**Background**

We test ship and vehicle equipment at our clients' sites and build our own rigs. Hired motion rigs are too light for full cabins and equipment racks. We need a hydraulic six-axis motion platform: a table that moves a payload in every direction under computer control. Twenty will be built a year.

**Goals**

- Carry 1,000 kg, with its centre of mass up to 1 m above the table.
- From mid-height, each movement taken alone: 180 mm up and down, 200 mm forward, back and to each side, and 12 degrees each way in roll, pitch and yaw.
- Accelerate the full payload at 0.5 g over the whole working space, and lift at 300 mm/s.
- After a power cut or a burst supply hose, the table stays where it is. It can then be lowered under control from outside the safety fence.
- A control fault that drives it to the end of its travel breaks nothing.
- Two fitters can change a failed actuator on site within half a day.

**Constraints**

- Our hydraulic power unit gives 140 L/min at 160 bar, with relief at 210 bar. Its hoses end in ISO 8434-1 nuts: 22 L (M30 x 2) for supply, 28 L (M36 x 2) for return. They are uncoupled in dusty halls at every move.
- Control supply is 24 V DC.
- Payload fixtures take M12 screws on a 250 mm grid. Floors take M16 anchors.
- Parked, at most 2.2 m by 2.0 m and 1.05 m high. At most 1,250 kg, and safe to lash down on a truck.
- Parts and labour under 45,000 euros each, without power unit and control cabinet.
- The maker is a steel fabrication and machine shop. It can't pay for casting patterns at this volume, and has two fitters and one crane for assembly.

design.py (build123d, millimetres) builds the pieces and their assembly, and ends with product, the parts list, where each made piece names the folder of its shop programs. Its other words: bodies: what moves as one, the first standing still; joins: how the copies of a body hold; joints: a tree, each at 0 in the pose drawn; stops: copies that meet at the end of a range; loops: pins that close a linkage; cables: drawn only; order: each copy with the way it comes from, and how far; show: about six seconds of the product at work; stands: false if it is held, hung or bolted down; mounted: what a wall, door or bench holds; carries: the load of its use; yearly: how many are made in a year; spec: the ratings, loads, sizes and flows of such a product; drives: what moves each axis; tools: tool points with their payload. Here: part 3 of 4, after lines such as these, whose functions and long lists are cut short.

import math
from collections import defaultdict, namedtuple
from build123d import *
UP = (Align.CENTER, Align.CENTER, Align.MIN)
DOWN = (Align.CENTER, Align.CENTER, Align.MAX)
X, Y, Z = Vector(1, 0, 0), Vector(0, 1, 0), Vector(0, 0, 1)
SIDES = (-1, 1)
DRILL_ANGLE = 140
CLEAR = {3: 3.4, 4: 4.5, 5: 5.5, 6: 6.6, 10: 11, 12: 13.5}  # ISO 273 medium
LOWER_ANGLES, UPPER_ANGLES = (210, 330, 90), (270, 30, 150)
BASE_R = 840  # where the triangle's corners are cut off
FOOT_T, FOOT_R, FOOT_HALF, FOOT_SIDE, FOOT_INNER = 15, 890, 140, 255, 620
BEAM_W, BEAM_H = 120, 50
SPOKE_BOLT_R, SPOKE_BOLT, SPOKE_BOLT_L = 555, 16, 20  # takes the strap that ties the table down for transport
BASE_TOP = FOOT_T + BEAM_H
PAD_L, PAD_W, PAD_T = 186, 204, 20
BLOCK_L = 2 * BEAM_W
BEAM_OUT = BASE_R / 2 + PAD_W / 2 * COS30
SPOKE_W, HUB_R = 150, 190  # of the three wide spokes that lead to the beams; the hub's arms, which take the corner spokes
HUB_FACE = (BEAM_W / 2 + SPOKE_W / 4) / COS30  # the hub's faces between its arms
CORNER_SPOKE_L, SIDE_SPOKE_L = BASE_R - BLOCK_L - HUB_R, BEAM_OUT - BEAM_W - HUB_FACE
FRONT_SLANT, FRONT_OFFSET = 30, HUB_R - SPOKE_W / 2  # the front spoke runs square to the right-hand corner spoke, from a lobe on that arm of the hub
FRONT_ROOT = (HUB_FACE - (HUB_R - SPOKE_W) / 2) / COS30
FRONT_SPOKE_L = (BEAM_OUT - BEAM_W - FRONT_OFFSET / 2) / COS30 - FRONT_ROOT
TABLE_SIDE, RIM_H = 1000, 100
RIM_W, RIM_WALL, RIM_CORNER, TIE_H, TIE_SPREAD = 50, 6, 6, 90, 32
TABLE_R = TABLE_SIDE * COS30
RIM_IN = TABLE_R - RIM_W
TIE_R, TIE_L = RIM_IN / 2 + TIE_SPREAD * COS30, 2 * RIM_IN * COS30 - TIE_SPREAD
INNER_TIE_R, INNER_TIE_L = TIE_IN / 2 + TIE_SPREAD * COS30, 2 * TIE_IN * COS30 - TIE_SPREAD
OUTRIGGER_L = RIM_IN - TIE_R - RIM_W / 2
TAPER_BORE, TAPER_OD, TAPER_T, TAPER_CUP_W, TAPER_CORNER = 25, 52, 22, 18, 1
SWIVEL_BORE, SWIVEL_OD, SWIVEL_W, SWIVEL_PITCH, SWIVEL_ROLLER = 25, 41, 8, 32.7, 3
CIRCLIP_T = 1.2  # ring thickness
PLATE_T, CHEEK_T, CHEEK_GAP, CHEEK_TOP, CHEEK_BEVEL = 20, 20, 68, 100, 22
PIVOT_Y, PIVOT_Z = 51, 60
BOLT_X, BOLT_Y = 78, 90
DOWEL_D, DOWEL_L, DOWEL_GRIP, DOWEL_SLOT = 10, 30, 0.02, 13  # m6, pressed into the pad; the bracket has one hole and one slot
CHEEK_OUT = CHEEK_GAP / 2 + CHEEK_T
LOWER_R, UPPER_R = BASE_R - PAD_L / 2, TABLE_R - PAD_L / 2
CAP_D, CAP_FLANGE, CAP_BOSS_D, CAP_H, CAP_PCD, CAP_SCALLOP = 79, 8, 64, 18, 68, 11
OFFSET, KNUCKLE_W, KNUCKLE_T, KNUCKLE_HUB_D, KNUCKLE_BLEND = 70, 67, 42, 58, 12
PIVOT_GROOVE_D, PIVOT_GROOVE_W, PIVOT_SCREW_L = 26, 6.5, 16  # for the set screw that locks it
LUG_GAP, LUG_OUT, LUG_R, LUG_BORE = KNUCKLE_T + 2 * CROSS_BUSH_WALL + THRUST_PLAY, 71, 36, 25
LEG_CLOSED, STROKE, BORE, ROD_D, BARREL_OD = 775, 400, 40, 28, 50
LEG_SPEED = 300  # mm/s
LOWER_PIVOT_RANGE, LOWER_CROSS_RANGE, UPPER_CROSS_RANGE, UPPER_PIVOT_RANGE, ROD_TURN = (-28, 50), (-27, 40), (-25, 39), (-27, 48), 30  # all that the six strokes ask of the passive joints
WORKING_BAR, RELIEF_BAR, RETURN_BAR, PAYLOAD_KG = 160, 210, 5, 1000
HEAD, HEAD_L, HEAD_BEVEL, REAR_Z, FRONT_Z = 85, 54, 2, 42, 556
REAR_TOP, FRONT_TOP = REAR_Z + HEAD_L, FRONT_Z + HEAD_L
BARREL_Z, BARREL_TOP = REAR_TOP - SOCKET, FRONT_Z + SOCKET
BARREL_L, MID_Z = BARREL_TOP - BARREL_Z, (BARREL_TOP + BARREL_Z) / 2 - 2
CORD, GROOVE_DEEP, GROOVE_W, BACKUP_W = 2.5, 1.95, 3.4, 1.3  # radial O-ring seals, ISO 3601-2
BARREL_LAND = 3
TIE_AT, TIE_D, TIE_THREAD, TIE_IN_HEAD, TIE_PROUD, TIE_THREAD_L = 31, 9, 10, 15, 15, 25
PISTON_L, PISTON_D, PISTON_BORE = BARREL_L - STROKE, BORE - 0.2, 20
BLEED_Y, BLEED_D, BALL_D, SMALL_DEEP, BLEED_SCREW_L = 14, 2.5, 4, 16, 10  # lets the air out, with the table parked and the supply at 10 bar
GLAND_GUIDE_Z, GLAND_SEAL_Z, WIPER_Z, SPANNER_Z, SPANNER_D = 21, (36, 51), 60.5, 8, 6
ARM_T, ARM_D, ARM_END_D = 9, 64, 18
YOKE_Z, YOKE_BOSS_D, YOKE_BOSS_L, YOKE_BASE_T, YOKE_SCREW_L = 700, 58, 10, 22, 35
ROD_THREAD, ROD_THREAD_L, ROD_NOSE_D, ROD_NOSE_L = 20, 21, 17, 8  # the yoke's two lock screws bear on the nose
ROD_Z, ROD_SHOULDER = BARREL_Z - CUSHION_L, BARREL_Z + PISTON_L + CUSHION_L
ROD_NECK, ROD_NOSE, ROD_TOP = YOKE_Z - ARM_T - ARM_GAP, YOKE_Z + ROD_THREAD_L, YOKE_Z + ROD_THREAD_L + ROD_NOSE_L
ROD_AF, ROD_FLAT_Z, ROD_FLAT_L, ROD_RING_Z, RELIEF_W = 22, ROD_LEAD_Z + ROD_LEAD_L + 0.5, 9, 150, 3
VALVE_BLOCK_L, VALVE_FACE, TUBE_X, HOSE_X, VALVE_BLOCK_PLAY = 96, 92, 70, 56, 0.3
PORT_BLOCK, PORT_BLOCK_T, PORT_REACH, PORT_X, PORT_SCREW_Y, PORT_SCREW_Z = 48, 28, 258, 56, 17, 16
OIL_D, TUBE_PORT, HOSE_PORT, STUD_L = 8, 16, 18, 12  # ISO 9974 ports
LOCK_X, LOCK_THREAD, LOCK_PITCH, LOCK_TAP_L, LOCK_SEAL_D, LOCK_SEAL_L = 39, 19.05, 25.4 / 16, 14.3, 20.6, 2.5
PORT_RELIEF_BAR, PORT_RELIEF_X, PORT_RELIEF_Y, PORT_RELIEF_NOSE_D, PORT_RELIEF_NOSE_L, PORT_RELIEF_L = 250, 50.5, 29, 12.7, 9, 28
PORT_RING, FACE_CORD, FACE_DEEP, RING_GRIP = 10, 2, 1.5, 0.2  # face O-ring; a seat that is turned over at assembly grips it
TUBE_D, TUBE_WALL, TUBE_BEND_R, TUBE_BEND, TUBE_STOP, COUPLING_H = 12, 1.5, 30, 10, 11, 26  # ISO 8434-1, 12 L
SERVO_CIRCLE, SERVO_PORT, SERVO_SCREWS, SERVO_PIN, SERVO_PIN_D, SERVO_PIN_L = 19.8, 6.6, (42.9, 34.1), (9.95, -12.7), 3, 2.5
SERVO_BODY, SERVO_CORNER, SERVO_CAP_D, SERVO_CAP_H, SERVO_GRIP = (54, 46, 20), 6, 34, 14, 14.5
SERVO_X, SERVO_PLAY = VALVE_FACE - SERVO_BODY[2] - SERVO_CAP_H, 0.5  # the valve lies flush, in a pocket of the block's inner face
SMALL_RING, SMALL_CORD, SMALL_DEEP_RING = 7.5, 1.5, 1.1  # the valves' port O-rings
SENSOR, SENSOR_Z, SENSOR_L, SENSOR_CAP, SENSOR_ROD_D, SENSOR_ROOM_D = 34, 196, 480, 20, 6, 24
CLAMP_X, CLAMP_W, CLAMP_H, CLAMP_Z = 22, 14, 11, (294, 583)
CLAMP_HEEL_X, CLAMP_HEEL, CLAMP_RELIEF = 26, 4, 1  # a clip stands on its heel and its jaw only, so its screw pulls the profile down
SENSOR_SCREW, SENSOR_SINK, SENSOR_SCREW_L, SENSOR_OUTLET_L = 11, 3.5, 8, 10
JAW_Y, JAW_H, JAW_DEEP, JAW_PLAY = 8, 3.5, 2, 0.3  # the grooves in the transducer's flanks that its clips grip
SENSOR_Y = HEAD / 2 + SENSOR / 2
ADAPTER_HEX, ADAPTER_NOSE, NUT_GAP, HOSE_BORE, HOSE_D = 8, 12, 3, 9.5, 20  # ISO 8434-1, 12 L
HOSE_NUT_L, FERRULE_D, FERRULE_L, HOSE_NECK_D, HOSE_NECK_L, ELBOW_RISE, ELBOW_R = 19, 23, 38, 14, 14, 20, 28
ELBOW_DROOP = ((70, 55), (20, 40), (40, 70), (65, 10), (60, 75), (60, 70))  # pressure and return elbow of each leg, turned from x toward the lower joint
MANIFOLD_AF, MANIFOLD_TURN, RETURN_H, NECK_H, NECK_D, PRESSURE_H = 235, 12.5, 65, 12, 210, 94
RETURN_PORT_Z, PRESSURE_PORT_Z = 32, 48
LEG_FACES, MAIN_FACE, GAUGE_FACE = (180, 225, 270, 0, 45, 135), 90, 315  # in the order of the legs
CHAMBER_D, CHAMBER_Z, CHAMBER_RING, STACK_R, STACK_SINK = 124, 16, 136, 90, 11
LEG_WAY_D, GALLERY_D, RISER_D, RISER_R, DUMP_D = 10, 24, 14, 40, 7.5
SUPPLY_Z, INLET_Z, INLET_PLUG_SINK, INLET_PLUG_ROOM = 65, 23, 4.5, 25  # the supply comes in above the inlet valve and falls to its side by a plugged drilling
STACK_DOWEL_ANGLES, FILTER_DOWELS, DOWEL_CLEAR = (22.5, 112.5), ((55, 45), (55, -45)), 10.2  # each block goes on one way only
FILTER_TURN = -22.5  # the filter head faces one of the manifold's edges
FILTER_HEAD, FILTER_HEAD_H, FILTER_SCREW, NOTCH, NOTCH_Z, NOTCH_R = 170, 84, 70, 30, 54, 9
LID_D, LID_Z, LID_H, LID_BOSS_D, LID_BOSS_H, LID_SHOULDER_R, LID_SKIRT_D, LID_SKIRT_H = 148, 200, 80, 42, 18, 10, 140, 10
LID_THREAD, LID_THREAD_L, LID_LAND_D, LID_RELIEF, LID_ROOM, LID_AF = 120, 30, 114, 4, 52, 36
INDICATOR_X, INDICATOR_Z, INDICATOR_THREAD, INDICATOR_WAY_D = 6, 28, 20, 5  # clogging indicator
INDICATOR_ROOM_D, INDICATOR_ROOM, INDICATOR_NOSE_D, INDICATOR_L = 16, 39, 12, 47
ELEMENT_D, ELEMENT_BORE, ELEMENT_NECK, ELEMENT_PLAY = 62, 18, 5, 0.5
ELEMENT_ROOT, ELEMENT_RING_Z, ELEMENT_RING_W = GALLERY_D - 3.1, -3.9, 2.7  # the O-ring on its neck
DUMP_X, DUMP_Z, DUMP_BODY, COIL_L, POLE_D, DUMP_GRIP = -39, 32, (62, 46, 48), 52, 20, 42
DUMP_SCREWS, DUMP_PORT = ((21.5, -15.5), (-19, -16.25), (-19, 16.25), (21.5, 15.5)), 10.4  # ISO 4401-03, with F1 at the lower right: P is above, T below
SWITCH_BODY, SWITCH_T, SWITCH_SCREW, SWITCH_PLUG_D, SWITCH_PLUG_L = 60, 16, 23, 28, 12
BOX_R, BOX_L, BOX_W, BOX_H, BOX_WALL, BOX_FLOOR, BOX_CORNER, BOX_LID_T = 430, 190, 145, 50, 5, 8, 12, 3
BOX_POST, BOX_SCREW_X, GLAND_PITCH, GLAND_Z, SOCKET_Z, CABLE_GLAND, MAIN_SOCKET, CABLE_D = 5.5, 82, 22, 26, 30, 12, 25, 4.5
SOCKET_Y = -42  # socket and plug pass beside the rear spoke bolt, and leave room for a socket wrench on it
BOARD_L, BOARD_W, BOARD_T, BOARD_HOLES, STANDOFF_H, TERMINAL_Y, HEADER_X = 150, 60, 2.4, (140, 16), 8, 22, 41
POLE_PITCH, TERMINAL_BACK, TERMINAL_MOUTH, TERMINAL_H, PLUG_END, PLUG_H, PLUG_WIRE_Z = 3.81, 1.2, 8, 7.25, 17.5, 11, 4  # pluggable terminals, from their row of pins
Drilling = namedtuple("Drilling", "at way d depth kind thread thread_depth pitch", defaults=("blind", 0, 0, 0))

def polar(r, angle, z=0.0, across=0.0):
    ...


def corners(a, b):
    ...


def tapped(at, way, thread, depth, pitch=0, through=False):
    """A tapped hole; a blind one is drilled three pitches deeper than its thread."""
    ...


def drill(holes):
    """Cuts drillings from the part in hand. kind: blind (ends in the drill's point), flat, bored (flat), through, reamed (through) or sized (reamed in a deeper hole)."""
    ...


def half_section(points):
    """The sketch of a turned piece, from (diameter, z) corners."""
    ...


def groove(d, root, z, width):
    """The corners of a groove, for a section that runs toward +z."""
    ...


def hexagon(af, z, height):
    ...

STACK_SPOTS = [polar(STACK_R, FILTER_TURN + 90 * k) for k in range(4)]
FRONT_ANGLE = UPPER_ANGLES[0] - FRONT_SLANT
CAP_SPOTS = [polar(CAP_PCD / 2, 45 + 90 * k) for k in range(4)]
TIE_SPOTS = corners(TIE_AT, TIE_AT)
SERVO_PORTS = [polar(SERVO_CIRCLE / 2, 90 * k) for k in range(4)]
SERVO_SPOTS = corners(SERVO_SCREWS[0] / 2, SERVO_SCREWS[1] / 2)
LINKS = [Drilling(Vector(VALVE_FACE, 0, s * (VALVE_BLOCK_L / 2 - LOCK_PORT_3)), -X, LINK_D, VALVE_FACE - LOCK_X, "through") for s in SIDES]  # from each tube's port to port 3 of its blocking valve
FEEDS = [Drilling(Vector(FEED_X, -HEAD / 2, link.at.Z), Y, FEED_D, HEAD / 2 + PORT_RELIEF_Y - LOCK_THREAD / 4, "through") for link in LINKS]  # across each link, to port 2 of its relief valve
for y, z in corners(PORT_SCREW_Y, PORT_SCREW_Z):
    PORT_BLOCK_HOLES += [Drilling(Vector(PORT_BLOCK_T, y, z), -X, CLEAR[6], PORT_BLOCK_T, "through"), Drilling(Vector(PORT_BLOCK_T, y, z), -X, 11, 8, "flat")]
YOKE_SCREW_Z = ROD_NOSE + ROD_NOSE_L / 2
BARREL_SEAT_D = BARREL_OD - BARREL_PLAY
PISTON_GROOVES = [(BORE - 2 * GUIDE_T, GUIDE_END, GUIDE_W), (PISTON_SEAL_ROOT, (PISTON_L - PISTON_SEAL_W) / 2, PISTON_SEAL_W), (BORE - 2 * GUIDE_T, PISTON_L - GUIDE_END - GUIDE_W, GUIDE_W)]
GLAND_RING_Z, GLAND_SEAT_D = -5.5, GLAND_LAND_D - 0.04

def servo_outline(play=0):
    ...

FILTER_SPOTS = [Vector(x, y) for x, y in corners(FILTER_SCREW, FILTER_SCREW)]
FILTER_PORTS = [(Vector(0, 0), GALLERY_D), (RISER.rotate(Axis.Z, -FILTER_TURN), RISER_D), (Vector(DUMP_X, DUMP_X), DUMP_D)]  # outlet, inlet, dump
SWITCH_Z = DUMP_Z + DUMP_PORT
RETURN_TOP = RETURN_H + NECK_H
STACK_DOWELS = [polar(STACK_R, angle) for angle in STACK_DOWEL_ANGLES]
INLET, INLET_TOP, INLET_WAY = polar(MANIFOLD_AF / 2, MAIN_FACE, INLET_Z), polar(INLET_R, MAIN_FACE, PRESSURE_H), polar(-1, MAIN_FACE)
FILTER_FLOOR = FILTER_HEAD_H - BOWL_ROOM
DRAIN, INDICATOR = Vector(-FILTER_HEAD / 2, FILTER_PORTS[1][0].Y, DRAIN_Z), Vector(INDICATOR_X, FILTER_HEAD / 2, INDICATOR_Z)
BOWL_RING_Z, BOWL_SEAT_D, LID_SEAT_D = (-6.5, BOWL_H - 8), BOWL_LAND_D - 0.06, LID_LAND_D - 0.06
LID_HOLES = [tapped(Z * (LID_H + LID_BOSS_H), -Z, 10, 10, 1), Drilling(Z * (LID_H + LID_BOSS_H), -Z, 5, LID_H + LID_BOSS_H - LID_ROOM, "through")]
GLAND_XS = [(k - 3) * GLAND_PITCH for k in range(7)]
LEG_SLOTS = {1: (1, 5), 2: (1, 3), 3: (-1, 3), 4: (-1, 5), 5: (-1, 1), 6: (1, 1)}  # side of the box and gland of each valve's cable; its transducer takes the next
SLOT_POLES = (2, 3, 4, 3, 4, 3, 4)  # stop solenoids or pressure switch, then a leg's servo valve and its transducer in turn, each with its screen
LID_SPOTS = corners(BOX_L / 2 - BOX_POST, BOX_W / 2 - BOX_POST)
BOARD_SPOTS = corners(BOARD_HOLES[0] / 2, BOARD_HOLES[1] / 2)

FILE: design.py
def make_clogging_indicator():
    nose, waist = INDICATOR_NOSE_D - 0.04, INDICATOR_ROOM_D - 2
    with BuildPart() as indicator:
        revolve(half_section([(0, -INDICATOR_L), (nose - 1, -INDICATOR_L), (nose, 1 - INDICATOR_L), (nose, 1 - INDICATOR_ROOM), (waist, 1 - INDICATOR_ROOM), (waist, -STUD_L),
                              (INDICATOR_THREAD, -STUD_L), (INDICATOR_THREAD, 0), (22, 0), (22, 22), (10, 22), (10, 26), (0, 26)]), axis=Axis.Z)
        hexagon(27, 0, 10)
    return indicator.part


def make_terminal(poles):
    """Socket on the board and the keyed plug in it, whose screws face up and whose wires leave along y."""
    row = (poles - 1) * POLE_PITCH
    with BuildPart() as terminal:
        with Locations((0, -TERMINAL_BACK, 0)):
            Box(row + 5.2, TERMINAL_BACK + TERMINAL_MOUTH, TERMINAL_H, align=(Align.CENTER, Align.MIN, Align.MIN))
        with Locations((0, TERMINAL_MOUTH, 0)):
            Box(poles * POLE_PITCH + 0.8, PLUG_END - TERMINAL_MOUTH, PLUG_H, align=(Align.CENTER, Align.MIN, Align.MIN))
        for x in [k * POLE_PITCH - row / 2 for k in range(poles)]:
            drill([Drilling(Vector(x, PLUG_END - 4, PLUG_H), -Z, 2.8, 2, "flat"), Drilling(Vector(x, PLUG_END, PLUG_WIRE_Z), -Y, 2.4, 2, "flat")])
    return terminal.part


def make_tube_coupling():
    with BuildPart() as coupling:
        Cylinder(TUBE_PORT / 2, STUD_L, align=DOWN)
        Cylinder(9, TUBE_STOP, align=UP)
        hexagon(22, 0, 7)
        hexagon(22, TUBE_STOP - 1, COUPLING_H - TUBE_STOP + 1)  # the nut, over its cutting ring
        drill([Drilling(Z * COUPLING_H, -Z, TUBE_D, COUPLING_H - TUBE_STOP, "flat"), Drilling(Z * COUPLING_H, -Z, OIL_D, COUPLING_H + STUD_L, "through")])
    return coupling.part


def make_adapter(stud, pitch, stud_l, af, body, nose, nose_l, bore):
    with BuildPart() as adapter:
        Cylinder(stud / 2, stud_l, align=DOWN)
        Cylinder(nose / 2, body + nose_l, align=UP)
        hexagon(af, 0, body)
        drill([Drilling(-Z * stud_l, Z, bore, stud_l + body + nose_l, "through")])
    return adapter.part


def hose_end(path):
    """Swivel nut, stem and crimped ferrule along a path that starts in the nut."""
    with BuildPart() as end:
        hexagon(22, 0, HOSE_NUT_L)
        sweep(Face(Wire.make_circle(HOSE_NECK_D / 2, Plane(path @ 0))), path=path)
        with Locations(Plane(path @ 1, z_dir=path % 1)):
            Cylinder(FERRULE_D / 2, FERRULE_L, align=UP)
        sweep(Face(Wire.make_circle(HOSE_BORE / 2, Plane(path @ 0))), path=path, mode=Mode.SUBTRACT)
        drill([Drilling(Vector(0, 0, 0), Z, HOSE_PORT, ADAPTER_NOSE - NUT_GAP, "flat"), Drilling(Vector(0, 0, 0), Z, HOSE_BORE, HOSE_NUT_L, "through"),
               Drilling(path @ 1, path % 1, HOSE_BORE, FERRULE_L, "through"), Drilling(path @ 1 + (path % 1) * 3, path % 1, HOSE_D, FERRULE_L, "through")])
    return end.part


STRAIGHT_MOUTH = Vector(0, 0, HOSE_NUT_L + HOSE_NECK_L)
ELBOW_MOUTH = Vector(ELBOW_R + HOSE_NECK_L, 0, HOSE_NUT_L + ELBOW_RISE + ELBOW_R)


def make_straight_hose_end():
    return hose_end(Wire([Edge.make_line(Z * HOSE_NUT_L, STRAIGHT_MOUTH)]))


def make_elbow_hose_end():
    with BuildLine() as path:
        FilletPolyline(Z * HOSE_NUT_L, Z * ELBOW_MOUTH.Z, ELBOW_MOUTH, radius=ELBOW_R)
    return hose_end(path.wire())


def make_plug(d, length, collar, thick, key):
    with BuildPart() as plug:
        Cylinder(d / 2, length, align=DOWN)
        Cylinder(collar / 2, thick, align=UP)
        with BuildSketch(Plane.XY.offset(thick)):
            RegularPolygon(key / 2, 6, major_radius=False)
        extrude(amount=-key, mode=Mode.SUBTRACT)
    return plug.part


def make_test_point():
    with BuildPart() as point:
        revolve(half_section([(0, -8), (10, -8), (10, 0), (14, 0), (14, 12), (24, 12), (24, 28), (18, 33), (0, 33)]), axis=Axis.Z)
        hexagon(19, 0, 8)
    return point.part


def valve_face(ports, screws, top, grip):
    """Cuts a subplate valve's ports with their O-ring seats, and its counterbored screw holes."""
    drill([Drilling(p, Z, d, depth, "flat") for p in ports for d, depth in ((SERVO_PORT, 8), (SMALL_RING + 2 * SMALL_CORD - RING_GRIP, SMALL_DEEP_RING))])
    drill([Drilling(Vector(x, y, top), -Z, d, depth, "flat") for x, y in screws for d, depth in ((CLEAR[5], top), (9.5, top - grip)) if depth])


SERVO_OUTLET = Vector((SERVO_CAP_D + SERVO_BODY[0]) / 4, 0, SERVO_BODY[2] + SERVO_CAP_H)


def make_servo_valve():
    with BuildPart() as valve:
        extrude(servo_outline(), amount=SERVO_BODY[2])
        Cylinder(SERVO_CAP_D / 2, SERVO_BODY[2] + SERVO_CAP_H, align=UP)  # torque motor
        chamfer(valve.edges().group_by(Axis.Z)[-1], 1.5)
        with Locations(SERVO_OUTLET):  # moulded cable outlet
            Cylinder(4, SERVO_CAP_H, align=DOWN)
        with Locations(SERVO_PIN):
            Cylinder(SERVO_PIN_D / 2, SERVO_PIN_L, align=DOWN)
        valve_face(SERVO_PORTS, SERVO_SPOTS, SERVO_BODY[2], SERVO_GRIP)
    return valve.part


DUMP_PORTS = [Vector(0, s * DUMP_PORT) for s in SIDES]
POLE_TUBE = Plane((DUMP_BODY[0] / 2, 0, DUMP_BODY[2] / 2 + 1), z_dir=X)
COIL_OUTLET = Vector(DUMP_BODY[0] / 2 + COIL_L / 2, -DUMP_BODY[1] / 2 - 2, DUMP_BODY[2] + 2)

def make_dump_valve():
    with BuildPart() as valve:
        Box(*DUMP_BODY, align=UP)
        chamfer(valve.edges().filter_by(Axis.X).group_by(Axis.Z)[-1], 1.5)
        with Locations(POLE_TUBE):
            Cylinder(POLE_D / 2, COIL_L, align=UP)
        valve_face(DUMP_PORTS, DUMP_SCREWS, DUMP_BODY[2], DUMP_GRIP)
    return valve.part


def make_dump_solenoid():
    with BuildPart() as coil:
        with BuildSketch(Plane.YZ.offset(DUMP_BODY[0] / 2)):
            with Locations((0, DUMP_BODY[2] / 2 + 1)):
                RectangleRounded(DUMP_BODY[1] - 2, DUMP_BODY[2] - 2, 6)
        extrude(amount=COIL_L)
        with Locations(COIL_OUTLET):  # EN 175301-803 plug
            Box(28, 24, 14, align=(Align.CENTER, Align.MIN, Align.CENTER))
        with Locations(POLE_TUBE):
            Cylinder(POLE_D / 2, COIL_L, align=UP, mode=Mode.SUBTRACT)
    return coil.part


def make_pressure_switch():
    with BuildPart() as switch:
        with BuildSketch():
            RectangleRounded(SWITCH_BODY, SWITCH_BODY, 4)
        extrude(amount=SWITCH_T)
        Cylinder(SWITCH_PLUG_D / 2, SWITCH_T + SWITCH_PLUG_L, align=UP)
        valve_face([Vector(0, 0)], corners(SWITCH_SCREW, SWITCH_SCREW), SWITCH_T, SWITCH_T)
    return switch.part


ELEMENT_H = LID_Z + LID_ROOM - ELEMENT_PLAY


def make_filter_element():
    with BuildPart() as element:
        revolve(half_section([(ELEMENT_BORE, -ELEMENT_NECK), (GALLERY_D - 0.1, -ELEMENT_NECK), *groove(GALLERY_D - 0.1, ELEMENT_ROOT, ELEMENT_RING_Z, ELEMENT_RING_W), (GALLERY_D - 0.1, 0),
                              (ELEMENT_D, 0), (ELEMENT_D, ELEMENT_H - 6), (0, ELEMENT_H - 6), (0, ELEMENT_H - 12), (ELEMENT_D - 20, ELEMENT_H - 12), (ELEMENT_D - 20, 6), (ELEMENT_BORE, 6)]), axis=Axis.Z)
        with Locations((0, 0, ELEMENT_H - 6)):
            with PolarLocations(ELEMENT_D / 3, 3):  # under the cap, these keep it in its seat
                Cylinder(4, 6, align=UP)
        with Locations(*[(0, 0, ELEMENT_H * k / 8) for k in range(1, 8)]):
            Box(ELEMENT_D, 8, 20, mode=Mode.SUBTRACT)
            Box(8, ELEMENT_D, 20, mode=Mode.SUBTRACT)
    return element.part


SENSOR_OUTLET = Vector(-SENSOR / 2 - SENSOR_OUTLET_L, 0, SENSOR_CAP / 2)
SENSOR_SPOTS = corners(SENSOR_SCREW, SENSOR_SCREW)
SENSOR_HOLES = [tapped(Vector(x, y, z), way, 3, 11) for z, way in ((0, Z), (SENSOR_L - 2 * SENSOR_CAP, -Z)) for x, y in SENSOR_SPOTS]


def sensor_outline():
    with BuildSketch() as outline:
        Rectangle(SENSOR, SENSOR)
        chamfer(outline.vertices(), 4)
    return outline.sketch


def clip_grooves():
    with Locations(*[(s * SENSOR / 2, JAW_Y + JAW_H / 2 - SENSOR / 2, 0) for s in SIDES]):
        Box(2 * JAW_DEEP, JAW_H, SENSOR_L, align=UP, mode=Mode.SUBTRACT)


def make_transducer_body():
    with BuildPart() as body:
        extrude(sensor_outline(), amount=SENSOR_L - 2 * SENSOR_CAP)
        Cylinder(SENSOR_ROOM_D / 2, SENSOR_L, align=UP, mode=Mode.SUBTRACT)
        clip_grooves()
        drill(SENSOR_HOLES)
    return body.part


def sensor_end():
    """Adds an end cap to the part in hand."""
    end = extrude(sensor_outline(), amount=SENSOR_CAP)
    chamfer(end.edges().group_by(Axis.Z)[-1], 2)
    clip_grooves()
    with Locations(*SENSOR_SPOTS):  # its four M3 screws are drawn in one with it
        Cylinder(1.5, SENSOR_SCREW_L, align=DOWN)
        with Locations((0, 0, SENSOR_CAP)):
            Cylinder(3, SENSOR_SINK, align=DOWN, mode=Mode.SUBTRACT)


def make_transducer_cap():
    with BuildPart() as cap:
        sensor_end()
        Cylinder(SENSOR_ROD_D / 2 + 0.05, 2 * SENSOR_CAP, mode=Mode.SUBTRACT)
    return cap.part


def make_transducer_foot():
    with BuildPart() as foot:
        sensor_end()
        with Locations(Plane(SENSOR_OUTLET, z_dir=X)):  # moulded cable outlet
            Cylinder(4.5, SENSOR_OUTLET_L + 1, align=UP)
    return foot.part


def make_transducer_rod():
    """Wiper, rod and coupling; the arm lies on z = 0."""
    foot = SENSOR_Z + SENSOR_CAP + 10 - ROD_NECK
    with BuildPart() as rod:
        revolve(half_section([(0, foot), (SENSOR_ROOM_D - 0.2, foot), (SENSOR_ROOM_D - 0.2, foot + 15), (SENSOR_ROD_D, foot + 15), (SENSOR_ROD_D, -9), (11, -9), (11, 0), (5, 0), (5, ARM_T + 8), (0, ARM_T + 8)]), axis=Axis.Z)
    return rod.part


def make_transducer_clip():
    """A toe clamp: x runs outward from the transducer's middle."""
    flank, jaw, back = SENSOR / 2 + JAW_PLAY, SENSOR / 2 - JAW_DEEP + JAW_PLAY, CLAMP_HEEL_X + CLAMP_HEEL
    with BuildPart() as clip:
        with BuildSketch(Plane.XZ):
            Polygon((jaw, JAW_Y), (flank, JAW_Y), (flank, CLAMP_RELIEF), (CLAMP_HEEL_X, CLAMP_RELIEF), (CLAMP_HEEL_X, 0), (back, 0), (back, CLAMP_H), (jaw, CLAMP_H), align=None)
        extrude(amount=CLAMP_W / 2, both=True)
        with Locations((CLAMP_X, 0, CLAMP_H)):
            Hole(CLEAR[4] / 2)
    return clip.part


def make_cable_gland():
    with BuildPart() as gland:
        revolve(half_section([(CABLE_D, -8), (12, -8), (12, 5.5), (16.7, 5.5), (16.7, 17), (12, 22), (CABLE_D, 22)]), axis=Axis.Z)
        with BuildSketch():
            RegularPolygon(7.5, 6, major_radius=False)
            Circle(4, mode=Mode.SUBTRACT)
        extrude(amount=3.5)
    return gland.part


def make_main_socket():
    with BuildPart() as socket:
        revolve(half_section([(0, -8), (MAIN_SOCKET, -8), (MAIN_SOCKET, 0), (27, 0), (27, 22), (23, 22), (23, 10), (0, 10)]), axis=Axis.Z)
        hexagon(30, 0, 5)
        with Locations((11.5, 0, 10)):  # key
            Box(3, 2, 12, align=UP)
    return socket.part


def make_standoff():
    with BuildPart() as standoff:
        hexagon(5.5, 0, STANDOFF_H)
        Cylinder(1.5, 6, align=DOWN)
        drill([Drilling(Z * STANDOFF_H, -Z, 3, 6, "flat")])
    return standoff.part


# ---------------------------------------------------------------- Where each copy stands, and the order of assembly
places, bodies, joins = defaultdict(list), defaultdict(list, base=[]), []
joints, loops, drives, stops, cables, order = [], [], [], [], [], []


def point(frame, at):
    return (frame * Pos(at)).position


def heading(frame, way):
    return point(frame, way) - frame.position


def facing(at, way, x=None):
    return Plane(at, x_dir=x, z_dir=way).location


def numbers(vector):
    return [round(v, 12) for v in vector]


def copy(piece, place, body):
    places[piece].append(place)
    bodies[body].append(f"{piece}-{len(places[piece])}")
    return bodies[body][-1]


class Bench:
    """A group that is built aside, in a frame of its own; what is put there belongs to body unless another is named."""

    def __init__(self, name, frame, body, steps=None):
        self.name, self.frame, self.body, self.steps = name, frame, body, [] if steps is None else steps

    def step(self, copies, way, travel):
        self.steps.append({"put": copies, "from": numbers(heading(self.frame, way)), "travel": travel} if self.steps else {"put": copies})

    def put(self, piece, place=Pos(), way=Z, travel=60, body=None):
        name = copy(piece, self.frame * place, body or self.body)
        self.step([name], way, travel)
        return name

    def reach_in(self, piece, place, *moves):
        """A copy that is brought in from the side; the moves lead from its place outward."""
        self.steps.append({"put": [copy(piece, self.frame * place, self.body)], "path": [numbers(heading(self.frame, move)) for move in moves]})

    def fit(self, piece, spots, way, travel=40, body=None):
        """Copies that stand along way at their spots, and come from there."""
        names = [copy(piece, self.frame * facing(at, way), body or self.body) for at in spots]
        self.step(names, way, travel)
        return names

    def unit(self, parts, way, travel):
        names = [copy(piece, self.frame * place, body or self.body) for piece, place, body in parts]
        self.step(names, way, travel)
        return names

    def wind(self, piece, z, body=None):
        """A split ring or tape that is wound into its groove."""
        self.steps.append({"put": [copy(piece, self.frame * Pos(0, 0, z), body or self.body)], "in_place": "wound"})

    def aside(self, name, place=Pos(), body=None):
        return Bench(name, self.frame * place, body or self.body)

    def take(self, other, way, travel):
        order.append({"group": other.name, "steps": other.steps})
        self.step(["@" + other.name], way, travel)


def weld(*pairs):
    joins.extend([a, b, "weld"] for a, b in pairs)  # MAG fillet and butt welds


def leg_line(angle, side, table):
    """Pivot, radial direction and cross pin at both ends of a leg. Each knuckle lies square to its pivot pin and points along the leg."""
    upper = angle + 60 * side
    a, b = polar(LOWER_R, angle, BASE_TOP + PAD_T + PIVOT_Z, side * PIVOT_Y), point(table, polar(UPPER_R, upper, 0, -side * PIVOT_Y))
    ra, rb, low, high = polar(1, angle), heading(table, polar(1, upper)), a, b
    for _ in range(12):
        leg = high - low
        low, high = a + (leg - ra * leg.dot(ra)).normalized() * OFFSET, b - (leg - rb * leg.dot(rb)).normalized() * OFFSET
    return a, ra, low, high, rb, b


UPPER_Z = LEG_CLOSED
for _ in range(20):  # the height at which all cylinders are closed
    ends = leg_line(0, 1, Pos(0, 0, UPPER_Z))
    UPPER_Z += LEG_CLOSED - (ends[3] - ends[2]).length
TABLE_Z = UPPER_Z + PIVOT_Z + PAD_T
LEGS = [(angle, side) for angle in LOWER_ANGLES for side in SIDES]
Leg = namedtuple("Leg", "side a ra low high rb b way lower upper frame")


def lay_leg(angle, side):
    """A leg's line with the frames of its knuckles (origin on the pivot pin, y upward) and of its cylinder."""
    a, ra, low, high, rb, b = leg_line(angle, side, Pos(0, 0, UPPER_Z))
    way = (high - low).normalized()
    lower, upper = [f if heading(f, Y).Z > 0 else f * Rot(0, 0, 180) for f in (facing(a, low - a, ra * -side), facing(b, high - b, rb * side))]
    return Leg(side, a, ra, low, high, rb, b, way, lower, upper, facing(low, way, (heading(lower, Y) * side).cross(way)))


LAYOUT = {n: lay_leg(*leg) for n, leg in enumerate(LEGS, 1)}
FLIP, HALF_TURN = Rot(180, 0, 0), Rot(0, 0, 180)  # an upper knuckle is turned so that its set screw faces down
main = Bench("platform", Pos(), "base", [])


def along_edge(r, angle, z):
    """A beam square to a radius, with its +y side outward."""
    return Rot(0, 0, angle - 90) * Pos(0, r, z)


def fit_knuckle(steps, frame, body, clevis_body, way):
    """A knuckle with its two bushes and their sleeve; it comes from way."""
    knuckle = Bench(body, frame, body)
    name = knuckle.put("Knuckle")
    for s in SIDES:  # each bush's joint lies to the side, away from the load
        joins.append([knuckle.put("Cross bush", facing(Vector(0, s * KNUCKLE_T / 2, OFFSET), Y * s, Z), Y * s, 30), name, "press"])
    knuckle.fit("Cross sleeve", [Z * OFFSET], Y, 60, clevis_body)
    Bench("", frame, body, steps).take(knuckle, way, 90)


def pin_clevis(steps, frame, clevis_body):
    there = Bench("", frame, clevis_body, steps)
    there.fit("Cross pin", [Vector(0, LUG_OUT / 2, OFFSET)], Y, 110)
    there.fit("Cross pin washer", [Vector(0, -LUG_OUT / 2, OFFSET)], -Y, 40)
    there.fit("Cross pin nut", [Vector(0, -LUG_OUT / 2 - 3, OFFSET)], -Y, 40)  # 100 N m


def fit_pivot(steps, knuckle, knuckle_body, frame_body, radial):
    """Pivot pin with its set screw, taper roller bearings, shims and caps; knuckle is that piece's frame. The inner rings are pressed on from both sides at once, with 5 kN.
    To change them, slacken the screw and drive the pin out: it takes the far bearing along, and the knuckle strips the near one."""
    there = Bench("", facing(knuckle.position, radial, Z), frame_body, steps)
    pin = there.put("Pivot pin", Pos(), Z, 160, knuckle_body)
    Bench("", knuckle, knuckle_body, steps).fit("Pivot screw", [Y * (PIVOT_GROOVE_D / 2 + PIVOT_SCREW_L)], Y, 30)
    for s in SIDES:
        place = facing(Z * s * (KNUCKLE_W / 2 + TAPER_T), Z * -s)
        _, cone = there.unit([("Taper outer ring", place, None), ("Taper inner ring", place, knuckle_body)], Z * s, 65)
        joins.append([cone, pin, "press"])
    for s in SIDES:
        there.fit("Shim", [Z * s * (KNUCKLE_W / 2 + TAPER_T)], Z * s, 20)
        there.put("Bearing cap", facing(Z * s * CHEEK_OUT, Z * s, X), Z * s, 50)
        there.fit("Cap screw", [p + Z * s * (CHEEK_OUT + CAP_FLANGE) for p in CAP_SPOTS], Z * s, 60)
        there.fit("Grease nipple", [Z * s * (CHEEK_OUT + CAP_H)], Z * s, 30)


def bolt_bracket(bench, pad, place, legs=()):
    """A twin bracket on its pad, with the lower knuckles of legs in it; place is the pad's face."""
    up = heading(place, Z)
    dowels = bench.fit("Dowel", [point(place, Vector(s * BOLT_X, 0, -DOWEL_L / 2)) for s in SIDES], up)
    joins.extend([dowel, pad, "press"] for dowel in dowels)
    bracket = bench.aside(f"twin bracket on {pad}", place)
    bracket.put("Twin bracket")
    for n in legs:
        leg, body = LAYOUT[n], f"lower knuckle {n}"
        fit_knuckle(bracket.steps, leg.lower, body, f"cylinder {n}", Z)
        fit_pivot(bracket.steps, leg.lower, body, "base", leg.ra)
    bench.take(bracket, up, 40)
    bench.fit("Bracket screw", [point(place, Vector(x, y, PLATE_T)) for x, y in corners(BOLT_X, BOLT_Y)], up, 130)


def build_base():
    middle = FOOT_T + BEAM_H / 2
    hub = main.put("Base hub", Pos(0, 0, FOOT_T))
    blocks, pads = {}, {}
    for angle in LOWER_ANGLES:
        turn = Rot(0, 0, angle)
        spoke = main.put("Rear spoke" if angle == 90 else "Corner spoke", turn * Pos(HUB_R + CORNER_SPOKE_L / 2, 0, middle))
        blocks[angle] = main.put("Corner block", turn * Pos(BASE_R - BLOCK_L / 2, 0, FOOT_T))
        weld((spoke, hub), (spoke, blocks[angle]))
    for angle in UPPER_ANGLES:
        if angle == UPPER_ANGLES[0]:
            spoke = main.put("Front spoke", Rot(0, 0, FRONT_ANGLE) * Pos(FRONT_ROOT + FRONT_SPOKE_L / 2, FRONT_OFFSET, middle))
        else:
            spoke = main.put("Side spoke", Rot(0, 0, angle) * Pos(HUB_FACE + SIDE_SPOKE_L / 2, 0, middle))
        beam = main.put("Base beam", along_edge(BEAM_OUT - BEAM_W / 2, angle, middle))
        weld((spoke, hub), (spoke, beam), *[(beam, blocks[(angle + 60 * s) % 360]) for s in SIDES])
    for angle in LOWER_ANGLES:
        pads[angle] = main.put("Pad", Rot(0, 0, angle) * Pos(LOWER_R, 0, BASE_TOP))
        weld((main.put("Foot plate", Rot(0, 0, angle), -Z), blocks[angle]), (pads[angle], blocks[angle]))
    for angle in LOWER_ANGLES:
        bolt_bracket(main, pads[angle], Rot(0, 0, angle) * Pos(LOWER_R, 0, BASE_TOP + PAD_T), [n for n, (at, _) in enumerate(LEGS, 1) if at == angle])


def build_table():
    table, middle = Bench("table frame", Pos(), "table"), TABLE_Z + TIE_H / 2
    rims = {angle: table.put("Rim beam", along_edge(TABLE_R - RIM_W / 2, angle, TABLE_Z + RIM_H / 2), Z, 110) for angle in range(30, 360, 60)}
    weld(*[(rims[angle], rims[(angle + 60) % 360]) for angle in rims])
    ties, pads, joists = {}, {}, []
    for angle in LOWER_ANGLES:
        ties[angle] = table.put("Tie beam", along_edge(TIE_R, angle, middle), Z, 110)
        outrigger = table.put("Outrigger", Rot(0, 0, angle) * Pos(RIM_IN - OUTRIGGER_L / 2, 0, middle), Z, 110)
        joists += [ties[angle], outrigger]
        weld((outrigger, ties[angle]), (outrigger, rims[angle]), *[(ties[angle], rims[(angle + 60 * s) % 360]) for s in SIDES])
    for angle in UPPER_ANGLES:
        inner = table.put("Inner tie", along_edge(INNER_TIE_R, angle, middle), Z, 110)
        joists.append(inner)
        pads[angle] = table.put("Pad", Rot(0, 0, angle) * Pos(UPPER_R, 0, TABLE_Z) * FLIP, -Z)
        weld((pads[angle], rims[angle]), *[(piece, ties[(angle + 60 * s) % 360]) for s in SIDES for piece in (inner, pads[angle])])
    deck = table.put("Deck", Pos(0, 0, TABLE_Z + TIE_H))
    weld(*[(deck, beam) for beam in joists])  # a seam to the rim, over the root gap, runs all round it too
    for angle in UPPER_ANGLES:
        bolt_bracket(table, pads[angle], Rot(0, 0, angle) * Pos(UPPER_R, 0, TABLE_Z - PAD_T) * FLIP)
    main.take(table, Z, 200)


MANIFOLD = Pos(0, 0, BASE_TOP) * Rot(0, 0, MANIFOLD_TURN)
FILTER = MANIFOLD * Pos(0, 0, RETURN_TOP + PRESSURE_H) * Rot(0, 0, FILTER_TURN)
DUMP_FACE = facing(Vector(DUMP_X, -FILTER_HEAD / 2, DUMP_Z), -Y, X)
SWITCH_FACE = facing(Vector(FILTER_HEAD / 2, 0, SWITCH_Z), X, Y)
PORT_HEIGHTS, MAIN_HEIGHTS = (RETURN_TOP + PRESSURE_PORT_Z, RETURN_PORT_Z), (RETURN_TOP + SUPPLY_Z, RETURN_PORT_Z)  # pressure, return
INLET_FACE = facing(INLET + Z * RETURN_TOP, -INLET_WAY, Z)
INLET_COIL = INLET_FACE * Rot(0, 0, -90)  # its plug lies toward the stop solenoids' gland


def mount_valve(bench, name, face, pieces, ports, screw, spots, grip):
    """A subplate valve with its O-rings and screws."""
    valve, out = bench.aside(name, face), heading(face, Z)
    valve.unit([(piece, Pos(), None) for piece in pieces], Z, 0)
    valve.fit("Valve O-ring", [p + Z * (SMALL_DEEP_RING / 2) for p in ports], -Z, 10)
    bench.take(valve, out, 50)
    bench.fit(screw, [point(face, Vector(x, y, grip)) for x, y in spots], out, 70)


def build_manifold():
    stack = Bench("", MANIFOLD, "base", main.steps)
    block = stack.put("Return block")
    joins.extend([dowel, block, "press"] for dowel in stack.fit("Dowel", [p + Z * (RETURN_TOP - DOWEL_L / 2) for p in STACK_DOWELS], Z))
    stack.put("Chamber O-ring", Pos(0, 0, RETURN_TOP - GROOVE_DEEP / 2))
    block = stack.put("Pressure block", Pos(0, 0, RETURN_TOP))
    stack.fit("Stack screw", [p + Z * (RETURN_TOP + PRESSURE_H - STACK_SINK) for p in STACK_SPOTS], Z, 200)
    stack.fit("Gauge plug", [INLET_TOP + Z * (RETURN_TOP - INLET_PLUG_SINK)], Z, 30)
    for piece, z in zip(("Main adapter", "Tank adapter"), MAIN_HEIGHTS):
        stack.fit(piece, [polar(MANIFOLD_AF / 2, MAIN_FACE, z)], -INLET_WAY, 30)
    stack.put("Inlet valve", INLET_FACE, -INLET_WAY, 70)
    stack.put("Inlet coil", INLET_COIL, -INLET_WAY, 70)
    for angle in (*LEG_FACES, GAUGE_FACE):
        stack.fit("Gauge plug" if angle == GAUGE_FACE else "Hose adapter", [polar(MANIFOLD_AF / 2, angle, z) for z in PORT_HEIGHTS], polar(1, angle), 30)
        if angle in LEG_FACES:
            stack.fit("Straight hose end", [polar(MANIFOLD_AF / 2 + ADAPTER_HEX + NUT_GAP, angle, z) for z in PORT_HEIGHTS], polar(1, angle), 30)
    top, head = Bench("", FILTER, "base", main.steps), Bench("filter head", FILTER, "base")
    joins.extend([dowel, block, "press"] for dowel in top.fit("Dowel", [Vector(*p, -DOWEL_L / 2) for p in FILTER_DOWELS], Z))
    for piece, (at, _) in zip(("Outlet O-ring", "Inlet O-ring", "Port O-ring"), FILTER_PORTS):
        top.fit(piece, [at - Z * (FACE_DEEP / 2)], Z, 10)
    housing, standpipe = head.put("Filter head"), head.put("Standpipe", Pos(0, 0, FILTER_FLOOR))
    joins.append([standpipe, housing, "press"])
    head.fit("Gallery plug", [Vector(-FILTER_HEAD / 2, 0, SWITCH_Z)], -X)
    head.fit("Drain plug", [DRAIN], -X)
    head.fit("Clogging indicator", [INDICATOR], Y, 60)
    top.take(head, Z, 30)
    top.fit("Filter screw", [p + Z * NOTCH_Z for p in FILTER_SPOTS], Z, 110)
    mount_valve(top, "dump valve", DUMP_FACE, ["Dump valve", "Dump solenoid"], DUMP_PORTS, "Dump valve screw", DUMP_SCREWS, DUMP_GRIP)
    mount_valve(top, "pressure switch", SWITCH_FACE, ["Pressure switch"], [Vector(0, 0)], "Valve screw", corners(SWITCH_SCREW, SWITCH_SCREW), SWITCH_T)
    bowl = top.aside("filter bowl", Pos(0, 0, FILTER_HEAD_H))
    bowl.put("Filter bowl")
    bowl.put("Bowl O-ring", Pos(0, 0, BOWL_RING_Z[0] + GROOVE_W / 2), -Z, 30)
    bowl.put("Cap O-ring", Pos(0, 0, BOWL_RING_Z[1] + GROOVE_W / 2), Z, 20)
    top.take(bowl, Z, 40)
    element = top.aside("filter element", Pos(0, 0, FILTER_HEAD_H))
    cartridge, ring = element.put("Filter element"), element.put("Element O-ring", Pos(0, 0, ELEMENT_RING_Z + ELEMENT_RING_W / 2), -Z, 10)
    joins.extend([ring, piece, "press"] for piece in (cartridge, standpipe))  # a push fit by hand: the squeezed O-ring grips both
    top.take(element, Z, 300)
    top.put("Filter cap", Pos(0, 0, FILTER_HEAD_H + LID_Z))
    top.fit("Test point", [LID_HOLES[0].at + Z * (FILTER_HEAD_H + LID_Z)], Z)


BOX = Rot(0, 0, 90) * Pos(BOX_R, 0, BASE_TOP)
BOARD_TOP = BOX_FLOOR + STANDOFF_H + BOARD_T


def build_box():
    box = Bench("", BOX, "base", main.steps)
    box.put("Junction box")
    box.fit("Box screw", [Vector(s * BOX_SCREW_X, 0, BOX_FLOOR) for s in SIDES], Z, 70)
    box.fit("Standoff", [Vector(x, y, BOX_FLOOR) for x, y in BOARD_SPOTS], Z, 60)
    fitted = box.aside("fitted board")
    board = fitted.put("Junction board", Pos(0, 0, BOX_FLOOR + STANDOFF_H))
    for s in SIDES:
        for x, poles in zip(GLAND_XS, SLOT_POLES):
            joins.append([fitted.put(f"Terminal {poles}-pole", facing(Vector(x, s * TERMINAL_Y, BOARD_TOP), Z, X * s), Z, 20), board, "solder"])
    box.take(fitted, Z, 60)
    box.fit("Board screw", [Vector(x, y, BOARD_TOP) for x, y in BOARD_SPOTS], Z, 50)
    for s in SIDES:
        box.fit("Cable gland", [Vector(x, s * BOX_W / 2, GLAND_Z) for x in GLAND_XS], Y * s, 20)
    box.fit("Main socket", [Vector(BOX_L / 2, SOCKET_Y, SOCKET_Z)], X, 20)
    box.put("Box lid", Pos(0, 0, BOX_H))
    box.fit("Lid screw", [Vector(x, y, BOX_H + BOX_LID_T) for x, y in LID_SPOTS], Z)


def fit_head_screws(bench, z):
    """Cushion throttle, and the bleed's ball and screw."""
    rim = SMALL_DEEP + (5 - BLEED_D) / 2 / math.tan(math.radians(DRILL_ANGLE / 2))
    ball = rim - math.sqrt(BALL_D ** 2 - BLEED_D ** 2) / 2 - HEAD / 2
    bench.fit("Throttle screw", [Vector(-HEAD / 2, 0, z)], -X)
    bench.fit("Bleed ball", [Vector(ball, BLEED_Y, z)], -X, 30)
    bench.fit("Bleed screw", [Vector(ball - BALL_D / 2 - BLEED_SCREW_L, BLEED_Y, z)], -X, 30)


def build_cylinder(leg, n):
    """The cylinder with its piston and rod; returns the copies that the drive, its stops and the sensor's bearing name."""
    rod_body = f"rod {n}"
    leg.put("Rear head")
    fit_head_screws(leg, MID_Z - PORT_REACH)
    rear = leg.put("Cushion bush", Pos(0, 0, BARREL_Z) * FLIP, Z, 30)
    tube = leg.aside(f"barrel {n}", Pos(0, 0, BARREL_Z))
    barrel = tube.put("Barrel")
    for mouth, s in ((0, 1), (BARREL_L, -1)):
        tube.wind("Back-up ring", mouth + s * (BARREL_LAND + GROOVE_W + BACKUP_W / 2) - BACKUP_W / 2)
        tube.put("Barrel O-ring", Pos(0, 0, mouth + s * (BARREL_LAND + GROOVE_W / 2)), Z * -s, 15)
    leg.take(tube, Z, 30)
    block = leg.aside(f"valve block {n}", Pos(0, 0, MID_Z))
    body = block.put("Valve block")
    for plug, holes in (("Expander plug", LINKS), ("Feed plug", FEEDS)):
        for hole in holes:
            joins.append([*block.fit(plug, [hole.at], -hole.way, 15), body, "crimp"])  # its ball swages the sleeve into the wall
    for s in SIDES:
        block.put("Blocking valve", facing(Vector(LOCK_X, 0, s * VALVE_BLOCK_L / 2), Z * s, X), Z * s, 50)  # 35 N m
        block.put("Port relief valve", facing(Vector(PORT_RELIEF_X, PORT_RELIEF_Y, s * VALVE_BLOCK_L / 2), Z * s, Y), Z * s, 40)  # 30 N m
    leg.take(block, Z, 350)
    leg.fit("Tie rod", [Vector(x, y, REAR_TOP - TIE_IN_HEAD) for x, y in TIE_SPOTS], Z, 500)
    leg.unit([(piece, facing(Vector(0, -BARREL_SEAT_D / 2, MID_Z), -Y), None) for piece in ("Set screw", "Set screw tip")], -Y, 30)
    rod = leg.aside(f"piston and rod {n}", body=rod_body)
    shaft = rod.put("Piston rod")
    rod.put("Cushion sleeve", Pos(0, 0, BARREL_Z + PISTON_L), -Z, 140)
    rod.put("Rod O-ring", Pos(0, 0, ROD_RING_Z + GROOVE_W / 2), -Z, 100)
    piston = rod.put("Piston", Pos(0, 0, BARREL_Z), -Z, 120)
    rod.put("Cushion nut", Pos(0, 0, ROD_Z), -Z, 40)  # 130 N m: 40 kN, 165 MPa on the piston
    rod.put("Piston seal", Pos(0, 0, BARREL_Z + PISTON_GROOVES[1][1]), -Z, 80)
    for _, z, _ in PISTON_GROOVES[::2]:
        rod.wind("Piston guide ring", BARREL_Z + z)
    leg.take(rod, Z, 580)
    head = leg.aside(f"front head {n}")
    head.put("Front head")
    front = head.put("Cushion bush", Pos(0, 0, BARREL_TOP), -Z, 30)  # stuck in with grease until the barrel keeps it
    fit_head_screws(head, MID_Z + PORT_REACH)
    gland = head.aside(f"gland {n}", Pos(0, 0, FRONT_TOP))
    gland.put("Gland")
    gland.put("Gland O-ring", Pos(0, 0, GLAND_RING_Z + GROOVE_W / 2), -Z, 30)
    for z in GLAND_SEAL_Z:
        gland.put("Rod seal", Pos(0, 0, z), Z, 45)
    gland.put("Wiper", Pos(0, 0, WIPER_Z), Z, 20)
    gland.wind("Rod guide ring", GLAND_GUIDE_Z)
    head.take(gland, Z, 30)
    leg.take(head, Z, 170)
    leg.fit("Tie rod nut", [Vector(x, y, FRONT_TOP) for x, y in TIE_SPOTS], Z, 110)  # class 10, 35 N m: 19 kN each, against 16 kN at the cushion's pressure
    return rear, barrel, piston, front, shaft


SERVO_FACE = facing(Vector(SERVO_X, 0, MID_Z), X, -Z)
SENSOR_BODY = Pos(0, SENSOR_Y, SENSOR_Z + SENSOR_CAP)
SENSOR_FOOT = SENSOR_BODY * Rot(0, 180, 0)


def elbow_frame(n, s):
    """The hose end on the valve block's -y face (pressure) or +y face (return)."""
    return facing(Vector(HOSE_X, s * (HEAD / 2 + ADAPTER_HEX + NUT_GAP), MID_Z), Y * s, X.rotate(Axis.Y, ELBOW_DROOP[n - 1][s > 0]))


def pipe_cylinder(leg, n):
    for s in SIDES:
        face, block_z = MID_Z + s * VALVE_BLOCK_L / 2, MID_Z + s * PORT_REACH
        coupling = leg.put("Tube coupling", facing(Vector(TUBE_X, 0, face), Z * s, X), Z * s, 30)
        tube = leg.put("Transfer tube", facing(Vector(TUBE_X, 0, face + s * TUBE_STOP), Z * s, X), Z * s, 30)
        block = leg.aside(f"{'front' if s > 0 else 'rear'} port block {n}", facing(Vector(HEAD / 2, 0, block_z), Z * -s, X))
        block.put("Port block")
        block.fit("Port O-ring", [X * (FACE_DEEP / 2)], -X, 10)
        other = block.put("Tube coupling", Pos(PORT_X - HEAD / 2, 0, PORT_BLOCK / 2), Z, 30)
        leg.take(block, Z * s, 90)
        leg.fit("Port screw", [Vector(HEAD / 2 + PORT_BLOCK_T - 8, y, block_z + z) for y, z in corners(PORT_SCREW_Y, PORT_SCREW_Z)], X, 50)
        joins.extend([tube, end, "crimp"] for end in (coupling, other))  # a nut drives the cutting ring into the tube
        leg.fit("Hose adapter", [Vector(HOSE_X, s * HEAD / 2, MID_Z)], Y * s, 30)
        leg.put("Elbow hose end", elbow_frame(n, s), Y * s, 30)
    mount_valve(leg, f"servo valve {n}", SERVO_FACE, ["Servo valve"], SERVO_PORTS, "Valve screw", SERVO_SPOTS, SERVO_GRIP)

def fit_transducer(leg, n, shaft):
    body, *_ = leg.unit([("Transducer body", SENSOR_BODY, None), ("Transducer foot", SENSOR_FOOT, None), ("Transducer cap", SENSOR_BODY * Pos(0, 0, SENSOR_L - 2 * SENSOR_CAP), None),
                         ("Transducer rod", Pos(0, SENSOR_Y, ROD_NECK), f"sensor {n}")], Y, 90)
    for z in CLAMP_Z:
        for s in SIDES:
            joins.append([leg.put("Transducer clip", facing(Vector(0, HEAD / 2, z), Y, X * s), X * s, 15), body, "clamp"])
    leg.fit("Clamp screw", [Vector(s * CLAMP_X, HEAD / 2 + CLAMP_H, z) for s in SIDES for z in CLAMP_Z], Y, 60)  # 2 N m: each jaw presses with 1 kN
    joins.append([leg.put("Rod circlip", Pos(0, 0, ROD_NECK - CIRCLIP_T), Z, 50, f"rod {n}"), shaft, "snap"])  # the swivel is pushed on up to it
    swivel = leg.aside(f"sensor arm {n}", Pos(0, 0, ROD_NECK), f"sensor {n}")
    arm = swivel.put("Sensor arm")
    outer, inner = swivel.unit([("Swivel outer ring", Pos(), None), ("Swivel inner ring", Pos(), f"rod {n}")], -Z, 20)
    leg.take(swivel, Z, 60)
    joins.extend([[outer, arm, "glue"], [inner, shaft, "glue"]])  # oil-proof retaining compound of medium strength on bare seats: a puller takes the swivel off
    leg.fit("Sensor nut", [Vector(0, SENSOR_Y, ROD_NECK + ARM_T)], Z, 30, f"sensor {n}")


def hinge(name, on, moves, at, axis, span):
    joints.append({"name": name, "type": "hinge", "on": on, "moves": moves, "at": numbers(at), "axis": numbers(axis), "range": span})


def mirrored(span, side):
    return list(span) if side < 0 else [-span[1], -span[0]]


def build_leg(n):
    """Builds a leg with its upper knuckle, and pins it to its lower knuckle."""
    side, a, ra, low, high, rb, b, way, lower, upper, frame = LAYOUT[n]
    cylinder, rod = f"cylinder {n}", f"rod {n}"
    leg = Bench(f"leg assembly {n}", frame, cylinder)
    rear, barrel, piston, front, shaft = build_cylinder(leg, n)
    pipe_cylinder(leg, n)
    fit_transducer(leg, n, shaft)
    yoke = Bench("", facing(low, way, heading(upper, Y).cross(way)), rod, leg.steps)
    yoke.put("Rod yoke")
    for s in SIDES:
        yoke.fit("Yoke screw", [Vector(0, s * (ROD_NOSE_D / 2 + YOKE_SCREW_L), YOKE_SCREW_Z)], Y * s)
        yoke.fit("Yoke nut", [Vector(0, s * LUG_OUT / 2, YOKE_SCREW_Z)], Y * s, 20)
    fit_knuckle(leg.steps, upper * HALF_TURN, f"upper knuckle {n}", rod, -Z)
    pin_clevis(leg.steps, upper, rod)
    main.take(leg, (low - a).normalized(), 120)
    pin_clevis(main.steps, lower, cylinder)
    hinge(f"lower pivot {n}", "base", f"lower knuckle {n}", a, ra * side, list(LOWER_PIVOT_RANGE))
    hinge(f"lower cross {n}", f"lower knuckle {n}", cylinder, low, heading(lower, Y), mirrored(LOWER_CROSS_RANGE, side))
    joints.append({"name": f"leg {n}", "type": "turn-slide", "on": cylinder, "moves": rod, "at": numbers(low + way * FRONT_TOP), "axis": numbers(way),
                   "range": {"slide": [0, STROKE], "turn": [-ROD_TURN, ROD_TURN]}})
    hinge(f"sensor ring {n}", rod, f"sensor {n}", low + way * (ROD_NECK + SWIVEL_W / 2), way, [-ROD_TURN, ROD_TURN])
    loops.append({"type": "slot", "between": [cylinder, f"sensor {n}"], "at": numbers(point(frame, Vector(0, SENSOR_Y, SENSOR_Z + SENSOR_L))), "axis": numbers(heading(frame, Y)), "along": numbers(way)})
    hinge(f"upper cross {n}", rod, f"upper knuckle {n}", high, heading(upper, Y), mirrored(UPPER_CROSS_RANGE, side))
    if n == 1:
        hinge("upper pivot 1", "upper knuckle 1", "table", b, rb, list(UPPER_PIVOT_RANGE))
    else:
        loops.extend({"between": [f"upper knuckle {n}", "table"], "at": numbers(b + rb * s * (KNUCKLE_W + TAPER_T) / 2), "axis": numbers(rb)} for s in SIDES)
    push = math.pi * BORE ** 2 / 40  # newtons a bar, pushing
    drives.append({"joint": f"leg {n}.slide", "by": [barrel, piston], "rated": round(WORKING_BAR * push, -2), "peak": round(RELIEF_BAR * push, -2), "speed": LEG_SPEED, "brake": True})  # the blocking valves
    stops.extend({"joint": f"leg {n}.slide", "at": at, "between": [piston, head]} for at, head in ((0, rear), (STROKE, front)))


# Fixing screws, set screws, tie rods, their nuts and the cushion nut are set in thread locker; the nuts of cross pins and transducers have nylon inserts.
build_base()
build_manifold()
build_box()
for n in LAYOUT:
    build_leg(n)
build_table()  # a crane holds it until its six pivots are in
for n, leg in LAYOUT.items():
    fit_pivot(main.steps, leg.upper * HALF_TURN, f"upper knuckle {n}", "table", leg.rb)
for angle in LOWER_ANGLES:  # these go in and out of the finished machine
    main.reach_in("Spoke bolt", Pos(polar(SPOKE_BOLT_R, angle, BASE_TOP)), Z * (SPOKE_BOLT_L + 5), polar(BASE_R, angle + 90))
order += main.steps

# ---------------------------------------------------------------- Hoses and cables
# Oil: 160 bar, 140 L/min from the power unit -> main adapter -> inlet valve -> filter -> pressure block -> a hose to each valve block -> servo valve -> blocking valves -> tubes -> cylinder;
#   servo valve and port relief valves -> a hose to the return block -> tank adapter -> tank. The two main hoses take 45 degree ends, pass beside the inlet valve and rise over the junction box.
# Rails, all from the cabinet through the 37-pole socket; no mains reaches the platform:
#   24 V, 0.5 A, fuse F1 -> pressure switch and U1; U1 gives 10 V, 12 mA to the six transducers. The controller reads that 10 V and its 0 V on sense cores.
#   24 V, 2.1 A, fused in the cabinet, through both contacts of its stop relay -> J7 (diode D1) -> the inlet coil's plug -> on to the dump solenoid, and back on cores of its own, apart from that 0 V.
#   Six valve amplifiers, +-40 mA each -> terminals J1 to J6 -> a screened pair to each servo valve.
# Inputs: each transducer's wiper -> its screened three-core cable -> terminals J11 to J16 -> the controller's six position inputs; the pressure switch -> J8 -> its "pressure on" input.
# Screens have their own pole on each terminal and on the socket, and are earthed in the cabinet.
# Stop: the button, a power cut, a lost position signal or a fall of pressure brakes the legs by their servo valves, and opens the relay. The inlet valve then shuts the supply off, whether or not
#   the pump still turns, and the dump valve empties the gallery. Each blocking valve takes its pilot from the gallery, and closes once that falls under the pressure in its side of the cylinder:
#   both sides of every piston are then locked, wherever the servo spools stand. A burst supply hose does the same.
#   If a leg is locked while it moves, or its oil swells, the port relief valves open to the return hose and keep the locked side under TUBE_BAR.
# Lowering: the table is parked under control. After a power cut it is let down from the cabinet, outside the fence: while a key-operated button is held, the standby battery feeds both stop
#   solenoids and the amplifiers, the power unit's accumulator opens the blocking valves, and the servo valves close the legs slowly. The table stops when the button is let go.
# Each hose is 4 per cent (its shortening under pressure) and 30 mm longer than the worst of the 64 sets of end strokes asks.
HOSE_WAYS = {  # points on the slack loop of each leg's pressure hose and return hose, from the manifold outward
    1: (((-325, -95, 190), (-435, -285, 240), (-505, -295, 330)), ((-260, -80, 95), (-380, -255, 140), (-505, -205, 200))),
    2: (((-215, -260, 140), (-215, -325, 95), (-125, -420, 80), (-120, -495, 120)), ((-135, -390, 135), (-215, -445, 175), (-365, -345, 295))),
    3: (((125, -310, 185), (285, -290, 170), (400, -265, 270)), ((100, -365, 95), (315, -365, 80), (380, -410, 150))),
    4: (((325, 35, 140), (460, -150, 130), (540, -160, 165)), ((325, 160, 125), (380, 190, 280), (420, -20, 385))),
    5: (((100, 390, 155), (100, 510, 145), (105, 590, 225)), ((215, 305, 125), (155, 520, 85), (235, 610, 120))),
    6: (((-240, 215, 215), (-155, 465, 110), (-215, 555, 125)), ((-230, 210, 90), (-130, 370, 155), (-100, 600, 185)))}
CABLE_BEND, CABLE_PITCH, CABLE_ON_HOSE, CABLE_REAR, GLAND_REACH = 22, 5, 15, 200, BOX_W / 2 + 47  # signal cables
NECK_Z, UNDER_NECK_Z = RETURN_H + (NECK_H - CABLE_PITCH) / 2, RETURN_PORT_Z + CABLE_ON_HOSE + 2
CABLE_WAYS = {  # of each leg's two cables: how far they wind round its return hose from point to point, their height on the manifold, and their corners round its neck
    1: (-15, NECK_Z, ((-114, 0),)), 2: (-30, NECK_Z, ((-77, -77), (-109, -45))), 3: (-15, NECK_Z, ((0, -109), (45, -109), (109, -45))),
    4: (15, NECK_Z, ((114, 0),)), 5: (-15, UNDER_NECK_Z, ((82, 82),)), 6: (-15, UNDER_NECK_Z, ((-82, 82),))}


def cable(d, through):
    cables.append({"d": d, "finish": "black rubber", "through": [[body, numbers(at), numbers(way.normalized())] for body, at, way in through]})


def hose_line(n, s):
    """Body, point and direction along a hose, from inside its fitting on the manifold to inside its elbow."""
    face, elbow = MANIFOLD * Rot(0, 0, LEG_FACES[n - 1]), LAYOUT[n].frame * elbow_frame(n, s)
    start = Vector(MANIFOLD_AF / 2 + ADAPTER_HEX + NUT_GAP + STRAIGHT_MOUTH.Z, 0, PORT_HEIGHTS[s > 0])
    line = [point(face, start + X * FERRULE_L), *map(Vector, HOSE_WAYS[n][s > 0]), point(elbow, ELBOW_MOUTH + X * FERRULE_L)]
    loop = [("base", b, ((b - a).normalized() + (c - b).normalized()).normalized()) for a, b, c in zip(line, line[1:], line[2:])]
    return [*[("base", at, heading(face, X)) for at in (point(face, start + X * 3), line[0])], *loop,
            *[(f"cylinder {n}", at, heading(elbow, -X)) for at in (line[-1], point(elbow, ELBOW_MOUTH + X * 3))]]


def rounded(line):
    """Body, point and direction along a line on the base, with its corners rounded."""
    through = [("base", line[0], line[1] - line[0])]
    for a, b, c in zip(line, line[1:], line[2:]):
        before, after = (b - a).normalized(), (c - b).normalized()
        reach = CABLE_BEND * math.tan(math.radians(before.get_angle(after) / 2))
        through += [("base", b - before * reach, before), ("base", b + after * reach, after)]
    return through + [("base", line[-1], line[-1] - line[-2])]


def into_box(slot, s):
    """From beside the junction box, through a gland, to its terminal."""
    return [point(BOX, Vector(GLAND_XS[slot], s * y, z)) for y, z in ((GLAND_REACH + 2 * slot, GLAND_Z), (BOX_W / 2 - 16, GLAND_Z), (TERMINAL_Y + PLUG_END, BOARD_TOP + PLUG_WIRE_Z))]


def wire_leg(n):
    """The valve's and the transducer's cable are tied along the return hose and share its slack; they pass round the manifold's neck to the junction box."""
    frame, (s, first), (twist, z, bends) = LAYOUT[n].frame, LEG_SLOTS[n], CABLE_WAYS[n]
    outlets = ((frame * SERVO_FACE, SERVO_OUTLET, Z), (frame * SENSOR_FOOT, SENSOR_OUTLET, -X))
    for k, (unit, outlet, out) in enumerate(outlets):
        hose = hose_line(n, 1)[1:-2]
        last = hose[0][2]
        side, tied = Z + last.cross(Z) * ((k - 0.5) * s * CABLE_PITCH / CABLE_ON_HOSE), []
        for _, at, way in hose:
            side = (side - (last + way) * (side.dot(way) / (1 + last.dot(way)))).rotate(Axis((0, 0, 0), way), twist if tied else 0)
            tied, last = [("base", at + side * CABLE_ON_HOSE, -way), *tied], way
        corners_at = [polar(MANIFOLD_AF, LEG_FACES[n - 1]), *map(Vector, bends), Vector(bends[-1][0], CABLE_REAR)]
        neck = rounded([point(MANIFOLD, p + Z * (z + k * CABLE_PITCH)) for p in corners_at] + into_box(first + k, s))
        cable(CABLE_D, [(f"cylinder {n}", point(unit, outlet), heading(unit, out)), *tied, *neck[1:]])


for n in LAYOUT:
    wire_leg(n)
    for s in SIDES:
        cable(HOSE_D, hose_line(n, s))
coil, switch = point(DUMP_FACE, COIL_OUTLET - X * 14 + Y * 6), point(SWITCH_FACE, Z * (SWITCH_T + SWITCH_PLUG_L / 2) + X * SWITCH_PLUG_D / 2)
